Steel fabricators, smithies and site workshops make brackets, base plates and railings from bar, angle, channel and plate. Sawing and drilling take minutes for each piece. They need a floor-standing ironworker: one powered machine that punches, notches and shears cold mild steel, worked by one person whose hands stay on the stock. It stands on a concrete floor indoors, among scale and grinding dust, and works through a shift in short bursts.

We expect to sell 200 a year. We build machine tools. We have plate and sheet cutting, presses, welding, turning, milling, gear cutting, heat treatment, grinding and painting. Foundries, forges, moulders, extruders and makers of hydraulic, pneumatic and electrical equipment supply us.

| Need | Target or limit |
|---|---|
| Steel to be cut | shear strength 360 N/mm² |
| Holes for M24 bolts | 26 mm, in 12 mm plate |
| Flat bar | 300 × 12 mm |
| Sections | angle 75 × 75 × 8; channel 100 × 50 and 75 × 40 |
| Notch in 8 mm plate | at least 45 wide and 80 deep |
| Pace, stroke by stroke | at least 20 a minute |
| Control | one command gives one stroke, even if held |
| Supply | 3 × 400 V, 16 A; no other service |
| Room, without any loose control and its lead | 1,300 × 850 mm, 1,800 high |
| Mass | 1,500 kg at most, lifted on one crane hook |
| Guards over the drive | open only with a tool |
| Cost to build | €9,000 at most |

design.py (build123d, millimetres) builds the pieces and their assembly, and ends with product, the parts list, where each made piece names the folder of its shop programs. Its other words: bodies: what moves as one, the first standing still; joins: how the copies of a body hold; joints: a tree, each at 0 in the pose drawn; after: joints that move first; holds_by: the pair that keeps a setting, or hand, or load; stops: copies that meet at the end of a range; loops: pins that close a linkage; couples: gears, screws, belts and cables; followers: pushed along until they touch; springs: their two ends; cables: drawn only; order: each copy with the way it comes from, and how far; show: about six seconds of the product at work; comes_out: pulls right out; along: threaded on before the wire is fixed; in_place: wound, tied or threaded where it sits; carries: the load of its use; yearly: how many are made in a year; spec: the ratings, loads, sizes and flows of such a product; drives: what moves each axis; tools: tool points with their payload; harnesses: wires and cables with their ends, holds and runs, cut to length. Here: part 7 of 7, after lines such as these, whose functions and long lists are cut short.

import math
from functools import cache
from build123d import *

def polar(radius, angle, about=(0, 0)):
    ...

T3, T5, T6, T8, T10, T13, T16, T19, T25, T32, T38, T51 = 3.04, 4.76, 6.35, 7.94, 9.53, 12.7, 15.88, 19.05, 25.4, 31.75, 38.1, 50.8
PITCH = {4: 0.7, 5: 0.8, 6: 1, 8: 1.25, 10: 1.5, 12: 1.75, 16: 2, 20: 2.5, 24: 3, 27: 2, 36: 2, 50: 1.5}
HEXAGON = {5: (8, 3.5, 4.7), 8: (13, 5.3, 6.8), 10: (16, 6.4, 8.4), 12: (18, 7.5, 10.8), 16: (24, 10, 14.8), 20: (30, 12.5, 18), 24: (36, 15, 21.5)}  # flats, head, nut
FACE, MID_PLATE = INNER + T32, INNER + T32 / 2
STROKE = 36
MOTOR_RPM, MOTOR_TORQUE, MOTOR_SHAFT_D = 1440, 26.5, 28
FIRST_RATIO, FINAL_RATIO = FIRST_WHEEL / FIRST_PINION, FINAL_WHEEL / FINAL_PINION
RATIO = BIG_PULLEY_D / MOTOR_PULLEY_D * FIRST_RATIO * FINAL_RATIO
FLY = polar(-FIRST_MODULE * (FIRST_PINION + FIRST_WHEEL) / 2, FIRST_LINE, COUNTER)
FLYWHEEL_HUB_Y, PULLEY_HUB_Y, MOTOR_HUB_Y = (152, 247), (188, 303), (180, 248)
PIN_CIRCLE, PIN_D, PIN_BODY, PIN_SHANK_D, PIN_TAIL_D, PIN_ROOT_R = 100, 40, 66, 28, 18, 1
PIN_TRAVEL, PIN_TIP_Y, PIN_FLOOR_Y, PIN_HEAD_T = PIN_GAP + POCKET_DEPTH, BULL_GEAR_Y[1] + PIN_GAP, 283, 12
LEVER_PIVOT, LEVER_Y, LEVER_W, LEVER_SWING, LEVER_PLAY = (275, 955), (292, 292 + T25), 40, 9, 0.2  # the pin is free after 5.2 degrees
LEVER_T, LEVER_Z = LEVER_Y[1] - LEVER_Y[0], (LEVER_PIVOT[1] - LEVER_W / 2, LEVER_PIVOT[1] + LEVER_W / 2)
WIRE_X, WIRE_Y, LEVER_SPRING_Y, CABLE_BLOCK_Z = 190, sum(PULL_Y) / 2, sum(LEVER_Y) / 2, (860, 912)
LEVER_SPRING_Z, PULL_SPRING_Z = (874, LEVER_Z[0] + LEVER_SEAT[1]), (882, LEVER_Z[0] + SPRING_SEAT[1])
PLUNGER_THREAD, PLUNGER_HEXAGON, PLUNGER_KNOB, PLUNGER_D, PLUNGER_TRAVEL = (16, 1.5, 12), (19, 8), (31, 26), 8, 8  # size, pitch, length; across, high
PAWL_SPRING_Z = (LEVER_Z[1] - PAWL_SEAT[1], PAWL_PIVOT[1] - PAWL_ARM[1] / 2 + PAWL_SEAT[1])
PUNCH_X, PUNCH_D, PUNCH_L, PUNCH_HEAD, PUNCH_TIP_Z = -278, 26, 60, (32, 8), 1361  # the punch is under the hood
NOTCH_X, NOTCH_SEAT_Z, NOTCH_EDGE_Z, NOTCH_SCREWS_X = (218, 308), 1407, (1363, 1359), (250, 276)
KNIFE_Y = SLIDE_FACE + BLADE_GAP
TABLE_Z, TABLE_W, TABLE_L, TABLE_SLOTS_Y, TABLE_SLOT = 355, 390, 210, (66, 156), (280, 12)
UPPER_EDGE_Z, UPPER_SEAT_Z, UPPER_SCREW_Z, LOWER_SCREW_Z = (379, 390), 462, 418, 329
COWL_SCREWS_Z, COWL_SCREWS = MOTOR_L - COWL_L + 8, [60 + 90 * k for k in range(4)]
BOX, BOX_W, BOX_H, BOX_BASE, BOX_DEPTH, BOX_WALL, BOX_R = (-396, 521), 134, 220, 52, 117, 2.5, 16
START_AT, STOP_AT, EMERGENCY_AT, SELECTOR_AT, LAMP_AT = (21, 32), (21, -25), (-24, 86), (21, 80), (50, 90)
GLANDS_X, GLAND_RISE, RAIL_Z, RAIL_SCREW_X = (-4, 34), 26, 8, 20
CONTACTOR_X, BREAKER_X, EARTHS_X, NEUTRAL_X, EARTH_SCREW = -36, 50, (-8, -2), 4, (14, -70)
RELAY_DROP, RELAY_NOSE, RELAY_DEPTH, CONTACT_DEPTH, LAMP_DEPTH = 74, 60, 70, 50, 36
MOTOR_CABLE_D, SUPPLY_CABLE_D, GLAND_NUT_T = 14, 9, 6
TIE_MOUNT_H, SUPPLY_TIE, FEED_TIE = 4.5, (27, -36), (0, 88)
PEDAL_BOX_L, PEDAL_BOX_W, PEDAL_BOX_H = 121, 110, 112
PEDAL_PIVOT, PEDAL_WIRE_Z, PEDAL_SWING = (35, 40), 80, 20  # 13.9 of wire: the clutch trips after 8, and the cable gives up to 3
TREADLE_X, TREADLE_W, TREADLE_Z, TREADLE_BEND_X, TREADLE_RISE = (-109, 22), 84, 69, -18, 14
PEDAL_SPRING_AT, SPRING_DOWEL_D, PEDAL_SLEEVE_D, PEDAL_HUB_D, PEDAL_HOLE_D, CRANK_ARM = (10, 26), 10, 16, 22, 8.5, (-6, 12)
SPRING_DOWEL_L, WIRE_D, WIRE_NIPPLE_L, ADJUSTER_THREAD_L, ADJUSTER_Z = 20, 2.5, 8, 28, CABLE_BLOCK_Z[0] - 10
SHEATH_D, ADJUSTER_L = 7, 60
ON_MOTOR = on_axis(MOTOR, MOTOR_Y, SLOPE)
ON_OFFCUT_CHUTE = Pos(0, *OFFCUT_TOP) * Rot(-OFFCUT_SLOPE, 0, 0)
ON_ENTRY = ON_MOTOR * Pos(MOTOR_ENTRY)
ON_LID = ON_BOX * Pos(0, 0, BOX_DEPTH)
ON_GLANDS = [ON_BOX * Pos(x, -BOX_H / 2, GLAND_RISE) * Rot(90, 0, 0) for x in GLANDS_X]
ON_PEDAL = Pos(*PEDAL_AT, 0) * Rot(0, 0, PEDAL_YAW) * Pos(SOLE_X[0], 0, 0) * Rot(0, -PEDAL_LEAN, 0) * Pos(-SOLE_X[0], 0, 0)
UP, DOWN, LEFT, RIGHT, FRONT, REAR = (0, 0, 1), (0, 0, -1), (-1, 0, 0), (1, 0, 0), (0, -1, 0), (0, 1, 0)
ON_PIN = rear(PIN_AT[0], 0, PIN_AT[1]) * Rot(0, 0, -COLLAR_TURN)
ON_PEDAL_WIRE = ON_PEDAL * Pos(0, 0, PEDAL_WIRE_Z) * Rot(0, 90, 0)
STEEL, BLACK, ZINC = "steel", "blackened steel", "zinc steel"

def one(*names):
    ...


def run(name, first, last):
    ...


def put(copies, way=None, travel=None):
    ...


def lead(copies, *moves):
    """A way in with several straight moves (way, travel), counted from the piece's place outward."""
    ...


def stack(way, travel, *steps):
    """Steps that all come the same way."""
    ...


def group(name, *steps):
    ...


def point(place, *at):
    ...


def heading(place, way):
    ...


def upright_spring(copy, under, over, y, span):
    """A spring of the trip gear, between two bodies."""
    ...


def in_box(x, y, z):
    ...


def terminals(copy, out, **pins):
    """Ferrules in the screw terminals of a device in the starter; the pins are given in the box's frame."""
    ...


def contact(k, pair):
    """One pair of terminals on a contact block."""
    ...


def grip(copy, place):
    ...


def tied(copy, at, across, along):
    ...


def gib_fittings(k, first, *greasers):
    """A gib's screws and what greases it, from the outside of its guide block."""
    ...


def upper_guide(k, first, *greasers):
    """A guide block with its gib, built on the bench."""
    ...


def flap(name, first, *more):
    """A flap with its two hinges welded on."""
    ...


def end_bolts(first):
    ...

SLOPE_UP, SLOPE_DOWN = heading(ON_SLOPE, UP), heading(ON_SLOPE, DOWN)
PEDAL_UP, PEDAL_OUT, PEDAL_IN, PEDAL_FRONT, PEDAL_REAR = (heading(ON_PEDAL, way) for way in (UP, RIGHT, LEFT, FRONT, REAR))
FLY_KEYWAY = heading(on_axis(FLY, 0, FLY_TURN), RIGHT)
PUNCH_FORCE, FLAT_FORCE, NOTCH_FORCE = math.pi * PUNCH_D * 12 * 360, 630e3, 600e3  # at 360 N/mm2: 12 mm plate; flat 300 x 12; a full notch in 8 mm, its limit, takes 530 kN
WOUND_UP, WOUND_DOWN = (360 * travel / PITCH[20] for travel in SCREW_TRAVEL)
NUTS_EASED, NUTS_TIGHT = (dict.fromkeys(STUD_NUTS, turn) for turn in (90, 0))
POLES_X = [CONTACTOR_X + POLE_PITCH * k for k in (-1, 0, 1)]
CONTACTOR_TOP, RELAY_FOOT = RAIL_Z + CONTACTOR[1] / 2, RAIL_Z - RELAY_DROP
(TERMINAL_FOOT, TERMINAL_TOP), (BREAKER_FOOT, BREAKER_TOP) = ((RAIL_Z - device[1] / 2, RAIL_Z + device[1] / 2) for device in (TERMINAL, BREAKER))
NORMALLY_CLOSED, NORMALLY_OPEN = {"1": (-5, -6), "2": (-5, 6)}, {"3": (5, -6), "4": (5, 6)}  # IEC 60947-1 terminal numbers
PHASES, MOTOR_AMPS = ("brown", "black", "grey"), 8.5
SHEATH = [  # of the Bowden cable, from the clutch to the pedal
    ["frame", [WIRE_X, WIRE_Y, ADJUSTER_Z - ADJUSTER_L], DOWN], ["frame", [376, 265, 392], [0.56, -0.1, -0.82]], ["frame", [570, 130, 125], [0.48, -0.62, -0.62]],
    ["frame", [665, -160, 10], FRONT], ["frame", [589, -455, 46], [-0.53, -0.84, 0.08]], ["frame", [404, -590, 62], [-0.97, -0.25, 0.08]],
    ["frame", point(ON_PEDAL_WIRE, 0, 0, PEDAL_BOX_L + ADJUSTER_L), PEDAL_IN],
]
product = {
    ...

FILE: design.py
    "couples": [
        # The train as it runs while the clutch pin is in. The power flows from the motor, which runs on with the bull gear between strokes
        {"follows": "bull gear", "drive": "eccentric", "ratio": 1, "between": ["Bull gear-1", "Clutch pin-1"]},
        {"follows": "countershaft", "drive": "bull gear", "ratio": -FINAL_RATIO, "between": ["Countershaft-1", "Bull gear-1"]},
        {"follows": "flywheel", "drive": "countershaft", "ratio": -FIRST_RATIO, "between": ["Flywheel shaft-1", "First gear-1"]},
        {"follows": "motor", "drive": "flywheel", "between": ["Motor pulley-1", "Big pulley-1"], "belt": "V belt-2"},
        {"follows": "pull lever", "drive": "pedal", "ratio": LEVER_SWING / PEDAL_SWING, "cable": True},
    ],
    "followers": [
        {"joint": "trip lever", "between": ["Trip lever-1", "Trip pawl-1"], "toward": -1},
        {"joint": "pawl", "between": ["Trip pawl-1", "Clutch pin head-1", "Trip lever-1"], "toward": 1},
        {"joint": "clutch pin", "between": ["Clutch pin head-1", "Trip lever-1"], "toward": 1},
    ],
    "springs": [
        {"copy": "Clutch spring-1", "from": ["clutch pin", point(ON_PIN, 0, 0, PIN_TIP_Y + PIN_BODY)], "to": ["eccentric", point(ON_PIN, 0, 0, PIN_FLOOR_Y)]},
        upright_spring("Lever spring-1", "frame", "trip lever", LEVER_SPRING_Y, LEVER_SPRING_Z),
        upright_spring("Pull spring-1", "frame", "pull lever", WIRE_Y, PULL_SPRING_Z),
        upright_spring("Pawl spring-1", "trip lever", "pawl", LEVER_SPRING_Y, PAWL_SPRING_Z),
        {"copy": "Pedal spring-1", "from": ["frame", point(ON_PEDAL, *PEDAL_SPRING_AT, T5)], "to": ["pedal", point(ON_PEDAL, *PEDAL_SPRING_AT, TREADLE_Z)]},
    ],
    # The motor's torque through 47.5:1 at 90 %. Flywheel and pulleys, 8.5 kg m2 at 750 rpm, hold 26 kJ and give the peak of the cut:
    # flat bar 300 x 12 takes 5.8 kJ and with the bushes' friction slows them by 18 %.
    "drives": [{"joint": "eccentric", "by": ["Motor housing-1", "Motor shaft-1"], "rated": round(0.9 * MOTOR_TORQUE * RATIO), "peak": round(2 * MOTOR_TORQUE * RATIO),
                "speed": 6 * MOTOR_RPM / RATIO, "brake": True}],
    # The slide carries only its tools, and the table the stock.
    "tools": [{"on": "Punch-1", "at": [PUNCH_X, 0, PUNCH_TIP_Z], "payload_kg": 5}, {"on": "Table-1", "at": [0, -FACE - TABLE_L / 2, TABLE_Z], "payload_kg": 100}],
    "carries": [{"on": ["Table-1"], "newtons": 1000}],
    "harnesses": [
        {"name": "Motor cable", "after": "Neutral terminal-1",
         "ends": {"relay": terminals("Overload relay-1", DOWN, **{f"T{k}": (x, RELAY_FOOT, 40) for k, x in enumerate(POLES_X, 1)}),
                  "earth": terminals("Earth terminal-1", DOWN, PE=(EARTHS_X[0], TERMINAL_FOOT, 27)),
                  "strip": {"by": "strip", "at": point(ON_GLANDS[0], 0, 0, -11), "along": UP},
                  "motor": {"on": "Motor housing-1", "by": "screw", "at": point(ON_ENTRY, 0, 0, -30), "out": FRONT, "row": UP, "pitch": 4}},
         "holds": {"box": grip("Motor cable gland-1", ON_GLANDS[0]), "entry": grip("Motor cable gland-2", ON_ENTRY)},
         "runs": [["motor", 46, "entry", 700, [-676, -80, 140], [-655, -140, 108], [-585, -212, 133], [-513, -229, 156], [-460, -188, 177], [-428, -140, 212], [-408, -110, 290], "box", 29, "strip"],
                  ["strip", 52, "relay"], ["strip", 90, "earth"]],
         "cables": [{"kind": "4x2.5 rubber cable", "d": MOTOR_CABLE_D, "from": "motor", "to": "strip",
                     "cores": [*[[net, str(k), str(k), colour, MOTOR_AMPS] for k, (net, colour) in enumerate(zip("UVW", PHASES), 1)], ["PE", "4", "4", "green-yellow"]]}],
         "wires": [*[[net, f"strip.{k}", f"relay.T{k}", f"2.5 mm2 {colour}", MOTOR_AMPS] for k, (net, colour) in enumerate(zip("UVW", PHASES), 1)],
                   ["PE", "strip.4", "earth.PE", "2.5 mm2 green-yellow"]]},

        {"name": "Supply tail", "after": "Neutral terminal-1",
         "ends": {"mains": {"by": "open", "at": [-346, -172, 222], "out": [-0.2, 0.93, 0.3]},
                  "strip": {"by": "strip", "at": in_box(22, 25, 22), "along": UP},
                  "line": terminals("Contactor-1", UP, **{f"L{k}": (x, CONTACTOR_TOP, 30) for k, x in enumerate(POLES_X, 1)}),
                  "neutral": terminals("Neutral terminal-1", UP, N=(NEUTRAL_X, TERMINAL_TOP, 27)),
                  "earth": terminals("Earth terminal-1", UP, PE=(EARTHS_X[0], TERMINAL_TOP, 27))},
         "holds": {"box": grip("Supply cable gland-1", ON_GLANDS[1]), "tie": tied("Tie mount-1", SUPPLY_TIE, SUPPLY_CABLE_D, UP)},
         "runs": [["mains", 215, "box", 97, "tie", 63, "strip"], ["strip", 120, in_box(-8, 74, 18), "line"], ["strip", 50, "neutral"], ["strip", 135, in_box(8, 88, 22), "earth"]],
         "cables": [{"kind": "5x1.5 cable", "d": SUPPLY_CABLE_D, "from": "mains", "to": "strip",
                     "cores": [*[[f"L{k}", str(k), str(k), colour, MOTOR_AMPS] for k, colour in enumerate(PHASES, 1)], ["N", "4", "4", "blue", 0.1], ["PE", "5", "5", "green-yellow"]]}],
         "wires": [*[[f"L{k}", f"strip.{k}", f"line.L{k}", f"1.5 mm2 {colour}", MOTOR_AMPS] for k, colour in enumerate(PHASES, 1)],
                   ["N", "strip.4", "neutral.N", "1.5 mm2 blue", 0.1], ["PE", "strip.5", "earth.PE", "1.5 mm2 green-yellow"]]},
        {"name": "Frame earth", "after": "Neutral terminal-1",
         "ends": {"earth": terminals("Earth terminal-2", DOWN, PE=(EARTHS_X[1], TERMINAL_FOOT, 27)),
                  "stud": {"on": "Earth stud-1", "by": "ring M5", "at": in_box(*EARTH_SCREW, HEXAGON[5][2]), "out": UP, "row": FRONT}},
         "runs": [["earth", 50, "stud"]], "wires": [["PE", "earth.PE", "stud.1", "2.5 mm2 green-yellow"]]},
        {"name": "Control feed", "after": "Neutral terminal-1",
         "ends": {"line": terminals("Contactor-1", UP, L1=(POLES_X[0], CONTACTOR_TOP, 38)), "breaker": terminals("Control breaker-1", UP, _1=(BREAKER_X, BREAKER_TOP, 32))},
         "holds": {"tie": tied("Tie mount-2", FEED_TIE, 3, RIGHT)},
         "runs": [["line", 92, in_box(-42, 78, 24), "tie", 82, in_box(42, 80, 20), "breaker"]], "wires": [["L1", "line.L1", "breaker.1", "1.5 mm2 brown", 0.1]]},
        {"name": "Control loom", "after": "Neutral terminal-1",
         "ends": {"breaker": terminals("Control breaker-1", DOWN, _2=(BREAKER_X, BREAKER_FOOT, 32)),
                  "neutral": terminals("Neutral terminal-1", DOWN, N=(NEUTRAL_X, TERMINAL_FOOT, 27)),
                  "trip": terminals("Overload relay-1", DOWN, _95=(CONTACTOR_X + 8, RAIL_Z - RELAY_NOSE, RELAY_DEPTH), _96=(CONTACTOR_X + 16, RAIL_Z - RELAY_NOSE, RELAY_DEPTH)),
                  "coil": terminals("Contactor-1", UP, **{pin: (CONTACTOR_X - 12 + 8 * k, CONTACTOR_TOP, 52) for k, pin in enumerate(("A1", "A2", "13", "14"))}),
                  "start": contact(1, NORMALLY_OPEN), "stop": contact(2, NORMALLY_CLOSED), "emergency": contact(3, NORMALLY_CLOSED), "selector": contact(4, NORMALLY_OPEN),
                  "lamp": terminals("Signal lamp-1", REAR, X1=(LAMP_AT[0], LAMP_AT[1] - 3, BOX_DEPTH - LAMP_DEPTH), X2=(LAMP_AT[0], LAMP_AT[1] + 3, BOX_DEPTH - LAMP_DEPTH))},
         "holds": {"upper": {"at": in_box(30, 56, 40), "along": UP}, "middle": {"at": in_box(30, 4, 40), "along": UP}, "lower": {"at": in_box(28, -45, 40), "along": UP}},
         "runs": [["lower", 51, "middle", 54, "upper"], ["lower", 34, "breaker"], ["lower", 40, "neutral"], ["lower", 75, "trip"], ["middle", 90, "start"], ["middle", 90, "stop"],
                  ["upper", 80, "coil"], ["upper", 125, "emergency"], ["upper", 90, "selector"], ["upper", 100, "lamp"]],
         "wires": [*[[net, a, b, "0.75 mm2 red", 0.1] for net, a, b in (
                       ("1", "breaker.2", "selector.3"), ("2", "selector.4", "emergency.1"), ("2", "selector.4", "lamp.X1"), ("3", "emergency.2", "stop.1"),
                       ("4", "stop.2", "start.3"), ("4", "start.3", "coil.13"), ("5", "start.4", "coil.14"), ("5", "start.4", "trip.95"), ("6", "trip.96", "coil.A1"))],
                   ["N", "neutral.N", "coil.A2", "0.75 mm2 blue", 0.1], ["N", "coil.A2", "lamp.X2", "0.75 mm2 blue", 0.1]]},
    ],
    # Supply: 3 x 400 V + N + PE, 50 Hz, from the shop's lockable isolator and 10 A aM fuses, by the 5 x 1.5 tail.
    # Motor: 4 kW, 8.5 A, direct on line through contactor and overload relay, by the 4 x 2.5 rubber cable.
    # Control: 230 V, 0.1 A, from L1 through the C2 breaker, selector (NO), emergency stop (NC), stop (NC), start (NO, held by 13-14) and the relay's 95-96 to the coil.
    # The lamp lights behind the selector. Clutch and brake are mechanical: the pedal pulls the Bowden cable.
    "cables": [
        {"d": SHEATH_D, "finish": "black rubber", "through": SHEATH},
        {"d": WIRE_D, "finish": STEEL, "through": [["pull lever", [WIRE_X, WIRE_Y, LEVER_Z[1]], DOWN], ["frame", [WIRE_X, WIRE_Y, ADJUSTER_Z + ADJUSTER_THREAD_L], DOWN], *SHEATH,
                                                   ["frame", point(ON_PEDAL_WIRE, 0, 0, PEDAL_BOX_L - ADJUSTER_THREAD_L), PEDAL_IN], ["pedal", point(ON_PEDAL_WIRE, 0, 0, PEDAL_PIVOT[0]), PEDAL_IN]]},
    ],
    "order": [
        # the welded stand
        put("Base web-1"), put(run("Foot", 1, 2), DOWN, 40), put("Left leg-1", LEFT, 40), put("Right leg-1", RIGHT, 60),
        put("Deck-1", UP, 60), put("Motor plate-1", UP, 80),
        put([*run("Panel post", 1, 2), "Panel lug-1"], FRONT, 240), put([*run("Panel post", 3, 4), "Panel lug-2"], REAR, 240),
        put("Front plate-1", UP, 40), put(run("Gusset", 1, 2), FRONT, 140), put(one("Stripper arm", "Hood lug"), UP, 40),
        put("Slug shelf-1", REAR, 60), put("Starter bracket-1", LEFT, 40), put("Gear pan-1", FRONT, 20),
        put(run("Lower guide block", 1, 2), REAR, 60), put(run("Guide dowel", 1, 4), FRONT, 70), put("Sill bolster-1", REAR, 220),
        flap("Section", 1),
        group("rear frame", put("Rear plate-1"), put("Foot bar-1", REAR, 40), put(run("Gusset", 3, 4), REAR, 110), put(["Stripper arm-2", "Hood lug-2", "Bull guard lip-1"], UP, 40),
              put(one("Throat lip", "Thrust rib"), REAR, 20), put(run("Chute cheek", 1, 2), REAR, 100), put("@section flap", REAR, 60), put(run("Wear pad", 7, 8), FRONT, 20)),
        put(run("Wear pad", 1, 6), REAR, 20), put([*run("Tool dowel", 3, 4), "Grease way plug-2"], UP, 25),
        # guides, slide and eccentric shaft, then the rear plate over them
        put(run("Tie bolt", 1, 10), FRONT, 170), put(run("Frame spacer", 1, 2), REAR, 140),
        *stack(REAR, 60, run("Lower gib shim", 1, 2), run("Lower gib", 1, 2)),
        *gib_fittings(1, 1, "Gib grease pipe-2", "Gib grease nipple-2"), *gib_fittings(2, 3, "Gib grease pipe-1", "Gib grease nipple-1"),
        upper_guide(1, 5, "Long grease pipe-1", "Gib grease nipple-4"), upper_guide(2, 7, "Gib grease pipe-3", "Gib grease nipple-3"),
        *stack(REAR, 140, "@Upper guide 1", "@Upper guide 2"),
        group("front bearing", put("Bearing flange-1"), *stack(FRONT, 70, "Main bush-1", "Bush pin-1")), put("@front bearing", FRONT, 50), put(run("Flange screw", 1, 4), FRONT, 60),
        group("slide", put("Slide-1"), put(run("Wear plate", 1, 2), FRONT, 60), put(run("Wear plate screw", 1, 2), UP, 35), put(run("Wear plate screw", 3, 4), DOWN, 35),
              put(one("Moving section blade", "Upper flat blade", "Slide grease nipple"), FRONT, 40), put(run("Blade screw", 1, 7), FRONT, 55),
              put("Grease way plug-1", UP, 20), put("Lifting eye-1", UP, 35), *stack(UP, 80, "Nose washer-1", "Nose lock nut-1", "Nose screw-1"),
              *stack(DOWN, 80, "Punch stem-1", "Punch-1", "Coupling nut-1", run("Tool dowel", 1, 2), "Notch blade-1", run("Notch blade screw", 1, 2))),
        put("@slide", REAR, 200),
        group("drive block", put("Drive block-1"), put("Eccentric bush-1", REAR, 60)), put("@drive block", REAR, 70),
        put("Eccentric shaft-1", REAR, 130), put("@rear frame", REAR, 290),
        *stack(REAR, 45, run("Tie washer", 1, 10), run("Tie nut", 1, 10)), put("Foot shim-1", REAR, 170), lead(run("Foot bar bolt", 1, 4), (UP, 60), (REAR, 140)),
        group("rear bearing", put("Bearing flange-2"), *stack(REAR, 70, "Main bush-2", "Bush pin-2")), put("@rear bearing", REAR, 290), put(run("Flange screw", 5, 8), REAR, 60),
        *stack(REAR, 45, *[run(f"Thrust {name}", 1, 6) for name in ("screw", "lock nut", "grease nipple")]),
        put(run("Frame grease nipple", 1, 7) + one("Angled grease nipple", "Shaft grease nipple"), FRONT, 15),
        put("Frame grease nipple-8", LEFT, 25), put(run("Frame grease nipple", 9, 10), RIGHT, 25),
        # tools
        lead("Slug chute-1", (UP, 20), (LEFT, 220)), put("Notch chute-1", RIGHT, 140), put(run("Chute screw", 1, 4), REAR, 50),
        group("slug bin", put("Slug bin floor-1"), put("Slug bin-1", UP, 20)), lead("@slug bin", (UP, 25), (LEFT, 180)),
        group("punch die", put("Die holder-1"), put("Punch die-1", UP, 40), put("Die screw-1", FRONT, 25)), put("@punch die", FRONT, 130),
        lead(run("Tool seat screw", 1, 2), (UP, 45), (FRONT, 60)), lead(run("Tool seat screw", 3, 4), (UP, 45), (REAR, 60)),
        group("stripper", put("Stripper-1"), *stack(LEFT, 20, "Punch guard-1", run("Punch guard screw", 1, 2))),
        lead("@stripper", (DOWN, 15), (LEFT, 120)), lead("Stripper screw-1", (DOWN, 35), (FRONT, 60)), lead("Stripper screw-2", (DOWN, 35), (REAR, 60)),
        group("notch die", put("Notch seat-1"), put(run("Side knife", 1, 2), UP, 40),
              *[lead(run("Knife screw", k, k + 1), (way, 2 * KNIFE_Y + 1), (UP, 40)) for k, way in ((1, REAR), (3, FRONT))], put("End knife-1", UP, 40), put("Knife screw-5", LEFT, 150),
              *[put(run(name, *copies), way, 35) for name in ("Knife washer", "Knife nut") for copies, way in (((1, 2), FRONT), ((3, 4), REAR), ((5, 5), RIGHT))]),
        lead("@notch die", (UP, 18), (RIGHT, 150)), put(run("Tool seat screw", 5, 10), UP, 85),
        *stack(REAR, 270, "Blade shim-1", "Lower flat blade-1", run("Lower blade screw", 1, 4)), *stack(FRONT, 30, run("Lower blade washer", 1, 4), run("Lower blade nut", 1, 4)),
        put("Offcut chute-1", heading(ON_OFFCUT_CHUTE, REAR), 240), *[lead(run("Offcut chute screw", k, k + 1), (way, 20), (REAR, 120)) for k, way in ((1, RIGHT), (3, LEFT))],
        flap("Flat", 3, put("Hinge bar-1", FRONT, 20)), *stack(REAR, 60, "@flat flap", run("Hinge bar screw", 1, 2)),
        *stack(FRONT, 60, "Fixed section blade-1", "Section blade shim-1", [*run("Side clamp bar", 1, 2), "Sill clamp bar-1"], run("Clamp bar screw", 1, 4) + run("Sill bolt", 1, 2), run("Hold down stud", 1, 4)),
        group("flat hold down", put("Screw bracket-1"), put("Hold down screw-1", DOWN, 130), put("Handwheel-1", DOWN, 35), put("Handwheel pin-1", LEFT, 60)),
        *stack(FRONT, 70, "@flat hold down", run("Bracket bolt", 1, 2), "Section hold down-1", run("Stud washer", 1, 4), run("Stud nut", 1, 4)),
        group("table", put("Table-1"), put("Table apron-1", DOWN, 30), put(run("Gusset", 5, 6), DOWN, 120)), put("@table", FRONT, 100), put(run("Table bolt", 1, 2), FRONT, 50),
        # gear train
        group("bull gear", put("Bull gear-1"), put("Bull gear bush-1", REAR, 100)), put("@bull gear", REAR, 240),
        put("Countershaft-1", REAR, 320), *stack(REAR, 150, "Pinion housing-1", run("Housing screw", 1, 5), one("Pinion bearing inner", "Pinion bearing outer"), "Pinion circlip-1"),
        *stack(FRONT, 110, one("Roller bearing inner", "Roller bearing outer"), "Gear spacer-1", "Countershaft cover-1", run("Cover screw", 9, 12)),
        group("flywheel shaft", put("Flywheel shaft-1"), *stack(REAR, 380, "Flywheel shaft cover-1", one("Ball bearing inner", "Ball bearing outer"), "Flywheel shaft sleeve-1")),
        put("@flywheel shaft", FRONT, 380), put(run("Cover screw", 1, 4), FRONT, 35),
        *stack(REAR, 290, ["Ball bearing inner-2", "Ball bearing outer-2"], "Pulley spacer-1", "Flywheel shaft cover-2", run("Cover screw", 5, 8)),
        *stack(FRONT, 190, "First gear-1", "Shaft end washer-1", *end_bolts(1)),
        group("gear guard", put("Gear guard face-1"), *stack(REAR, 80, "Gear guard rim-1", run("Gear guard stay", 1, 2), "Gear window-1"),
              *stack(REAR, 25, run("Gear window washer", 1, 2), run("Gear window screw", 1, 2)), put(run("Gear window nut", 1, 2), FRONT, 20)),
        put("@gear guard", FRONT, 100), *stack(FRONT, 25, run("Guard washer", 3, 4), run("Guard screw", 3, 4)),
        put(one("Flywheel key", "Pulley key"), FLY_KEYWAY, 20), *stack(FRONT, 100, "Flywheel-1", "Shaft end washer-2", *end_bolts(3)),
        # clutch, brake and trip
        group("clutch", put("Clutch collar-1"), *stack(FRONT, 170, "Clutch spring-1", "Clutch pin-1"), *stack(REAR, 40, "Clutch dowel-1", "Clutch pin head-1", "Clutch pin nut-1")),
        *stack(REAR, 120, "@clutch", "Collar washer-1", *end_bolts(7)),
        group("brake band", put("Brake band-1"), put("Brake lining-1", REAR, 50)), put("@brake band", REAR, 130), *stack(REAR, 40, run("Trip post", 1, 2), run("Trip shim", 1, 2)),
        group("trip plate", put("Trip plate-1"), put("Cable block-1", REAR, 20), put("Brake anchor-1", FRONT, 20), put("Rest dowel-1", REAR, 20)),
        *stack(REAR, 70, "@trip plate", "Trip plate bolt-1"), put("Brake band nut-1", RIGHT, 40), lead("Brake bolt-1", (DOWN, 330), (RIGHT, 220)),
        *stack(UP, 80, "Brake spring-1", "Brake spring cap-1", "Brake setting nut-1"),
        group("trip lever", put("Trip lever-1"), put("Overrun dowel-1", REAR, 30)),
        put("Lever spring-1", UP, 45), lead("@trip lever", (DOWN, 21), (REAR, 60)), put("Pawl spring-1", UP, 20), put("Pull spring-1", UP, 40),
        group("pull lever", put("Pull lever-1"), put(one("Pawl dowel", "Stop dowel"), FRONT, 30), put("Trip pawl-1", FRONT, 30), put("Wire nipple-1", UP, 15)),
        put("@pull lever", REAR, 50), put("Lever pivot-1", REAR, 80), *stack(REAR, 30, "Lock lug-1", run("Lock lug screw", 1, 2), one("Trip lock barrel", "Trip lock plunger")),
        group("bull guard", put("Bull guard back-1"), *stack(FRONT, 60, "Bull guard rim-1", run("Gear guard stay", 3, 5), "Shaft shroud-1"),
              *stack(REAR, 30, "Clutch cover rim-1", run("Guard tab", 7, 10))),
        put("@bull guard", REAR, 290), *stack(REAR, 290, run("Guard washer", 5, 6), run("Guard screw", 5, 6)),
        *[lead(f"Guard {name}-7", (REAR, 62), (LEFT, 220)) for name in ("washer", "screw")],
        group("cable adjuster", put("Cable adjuster-1"), put("Adjuster nut-1", UP, 30)), put("@cable adjuster", DOWN, 80),
        *stack(REAR, 30, "Clutch cover back-1", run("Shield screw", 7, 10)),
        # motor, panels and belts
        group("motor", put(one("Motor housing", "Motor cowl", "Motor shaft")), put("Motor eye-1", SLOPE_UP, 20), put("Motor key-1", heading(ON_MOTOR, RIGHT), 15),
              *[put(f"Cowl screw-{k}", heading(ON_MOTOR, polar(1, angle)), 15) for k, angle in enumerate(COWL_SCREWS, 1)]),
        put("@motor", FRONT, 440), put("Motor cable gland-2", FRONT, 20),
        *[lead(run("Motor bolt", k, k + 1), (SLOPE_DOWN, 48), (side, 220)) for k, side in ((1, REAR), (3, FRONT))],
        lead(run("Motor lock washer", 1, 2), (SLOPE_UP, 20), (REAR, 220)), *stack(SLOPE_UP, 16, run("Motor lock washer", 3, 4), run("Motor nut", 1, 4)),
        put("Base panel-1", FRONT, 220), put(run("Panel screw", 1, 5), FRONT, 20), put("Base panel-2", REAR, 220), put(run("Panel screw", 6, 10), REAR, 20),
        *stack(REAR, 125, one("Motor pulley", "Big pulley"), ["Motor end washer-1", "Shaft end washer-3"], "Lock washer-9", "Motor end bolt-1", *end_bolts(5)),
        *[{"put": [belt], "in_place": "wound"} for belt in reversed(run("V belt", 1, 3))],  # endless: they are laid on slack, then the motor is slid down
        # starter
        put("Earth stud-1", REAR, 25), put("Earth nut-1", FRONT, 20), put("Starter case-1", FRONT, 30), *stack(FRONT, 70, "Earth nut-2", run("Case screw", 1, 4), "DIN rail-1", run("Rail screw", 1, 2), run("Tie mount", 1, 2)),
        put(one("Motor cable gland", "Supply cable gland"), DOWN, 12), put(run("Gland nut", 1, 2), UP, 15),
        group("contactor", put("Contactor-1"), put("Overload relay-1", DOWN, 15)), put("@contactor", FRONT, 70), put(one("Control breaker", "Neutral terminal") + run("Earth terminal", 1, 2), FRONT, 70),
        group("starter lid", put("Starter lid-1"),
              *stack(FRONT, 45, one("Start barrel", "Start button"), one("Stop barrel", "Stop button"), one("Emergency stop barrel", "Emergency stop head"),
                     one("Selector barrel", "Selector handle"), "Signal lamp-1"), put([*run("Contact block", 1, 4), "Lamp nut-1"], REAR, 70)),
        put("@starter lid", FRONT, 50), put("Lid screw-1", DOWN, 15), put("Lid screw-2", UP, 15),
        # guards
        group("belt guard", put("Belt guard back-1"), *stack(FRONT, 60, "Belt guard rim-1", run("Belt guard stay", 1, 3), run("Guard tab", 4, 6) + run("Guard tab", 11, 14)), put("Belt baffle-1", FRONT, 120)),
        put("@belt guard", REAR, 290), *stack(REAR, 25, run("Guard washer", 8, 10), run("Guard screw", 8, 10)),
        put("Pulley shield-1", LEFT, 450), put(run("Shield screw", 4, 6), FRONT, 20),
        lead("Belt window-1", (FRONT, 11), (SLOPE_UP, 170), (LEFT, 520)),
        *[lead(run(f"Belt window {name}", k, k + 1), (FRONT, 18), *moves) for name in ("washer", "screw") for k, *moves in ((1, (RIGHT, 60), (REAR, 240)), (3, (LEFT, 60)))],
        group("flywheel guard", put("Flywheel guard face-1"), *stack(REAR, 130, "Flywheel guard rim-1", "Flywheel guard floor-1", run("Flywheel guard stay", 1, 2), run("Guard tab", 1, 3))),
        put("@flywheel guard", FRONT, 230), *stack(FRONT, 25, run("Guard washer", 1, 2), run("Guard screw", 1, 2)),
        put("Flywheel shield-1", LEFT, 450), put(run("Shield screw", 1, 3), REAR, 20),
        group("hood", put("Hood-1"), put("Hood back-1", REAR, 20)), put("@hood", UP, 350),
        *stack(FRONT, 30, run("Hood washer", 1, 2), run("Hood bolt", 1, 2) + run("Hood screw", 1, 2)),
        *stack(REAR, 22, run("Hood washer", 3, 4), run("Hood bolt", 3, 4) + run("Hood screw", 3, 4)),
        # pedal
        group("treadle", put("Treadle crank-1"), *stack(PEDAL_FRONT, 110, "Treadle hub-1", "Pedal sleeve-1"), put("Treadle-1", PEDAL_UP, 30), put("Spring dowel-2", PEDAL_UP, 30), put("Barrel nipple-1", PEDAL_FRONT, 20)),
        group("pedal", put("Pedal sole-1"), *stack(PEDAL_UP, 30, "Spring dowel-1", "Pedal box-1", "Pedal hood-1"), put("Pedal spring-1", PEDAL_UP, 20),
              put("Cable adjuster-2", PEDAL_OUT, 35), put("Adjuster nut-2", PEDAL_IN, 30), put("@treadle", PEDAL_IN, 100),
              put("Pedal bolt-1", PEDAL_FRONT, 130), put("Pedal nut-1", PEDAL_REAR, 20)),
        put("@pedal", UP, 50),
    ],
    "show": [
        {"move": {"handwheel": WOUND_DOWN - 360 * 12 / PITCH[20]}, "seconds": 1},
        {"move": NUTS_EASED, "seconds": 0.3},
        {"move": {"hold down": 5}, "seconds": 0.3},
        {"move": {**NUTS_TIGHT, "selector": 90}, "seconds": 0.3},
        {"move": {"start": 4}, "seconds": 0.2},
        {"move": {"start": 0, "pedal": PEDAL_SWING}, "seconds": 0.4},
        {"move": {"eccentric": 360}, "seconds": 2, "steady": True},
        {"move": {"pedal": 0}, "seconds": 0.3},
        {"move": {"pedal": PEDAL_SWING}, "seconds": 0.3},
        {"move": {"eccentric": 720}, "seconds": 2, "steady": True},
        {"move": {"pedal": 0}, "seconds": 0.3},
        {"move": {"trip lock": PLUNGER_TRAVEL}, "seconds": 0.2},
    ],
    "spec": {
        "grams": 1330e3,
        "size": [None, None, 1600],
        "volts": 400, "watts": 4000,
        "work": [{"drive": "eccentric", "by": "motor", "out": "slide", "travel": STROKE},
                 {"drive": "pedal", "by": "foot", "out": "pull lever", "travel": LEVER_SWING}],
        "loads": [{"on": "Punch-1", "newtons": round(PUNCH_FORCE, -3), "way": UP, "at": [PUNCH_X, 0, PUNCH_TIP_Z]},
                  {"on": "Upper flat blade-1", "newtons": FLAT_FORCE, "way": UP, "at": [0, -15, sum(UPPER_EDGE_Z) / 2]},
                  {"on": "Notch blade-1", "newtons": NOTCH_FORCE, "way": UP, "at": [sum(NOTCH_X) / 2, 0, sum(NOTCH_EDGE_Z) / 2]}],
        "mates": [["Motor plate-1", "IEC 112M base"], ["Motor pulley-1", "keyed hub 28"], ["Flywheel-1", "keyed hub 45"], ["Big pulley-1", "keyed hub 45"],
                  *[["Flywheel shaft-1", "keyed shaft 45", [FLY[0], way[1] * (hub[1] - 1), FLY[1]], way] for hub, way in ((FLYWHEEL_HUB_Y, FRONT), (PULLEY_HUB_Y, REAR))],
                  ["Starter lid-1", "22 hole", point(ON_LID, *START_AT, 0), FRONT]],
    },
}
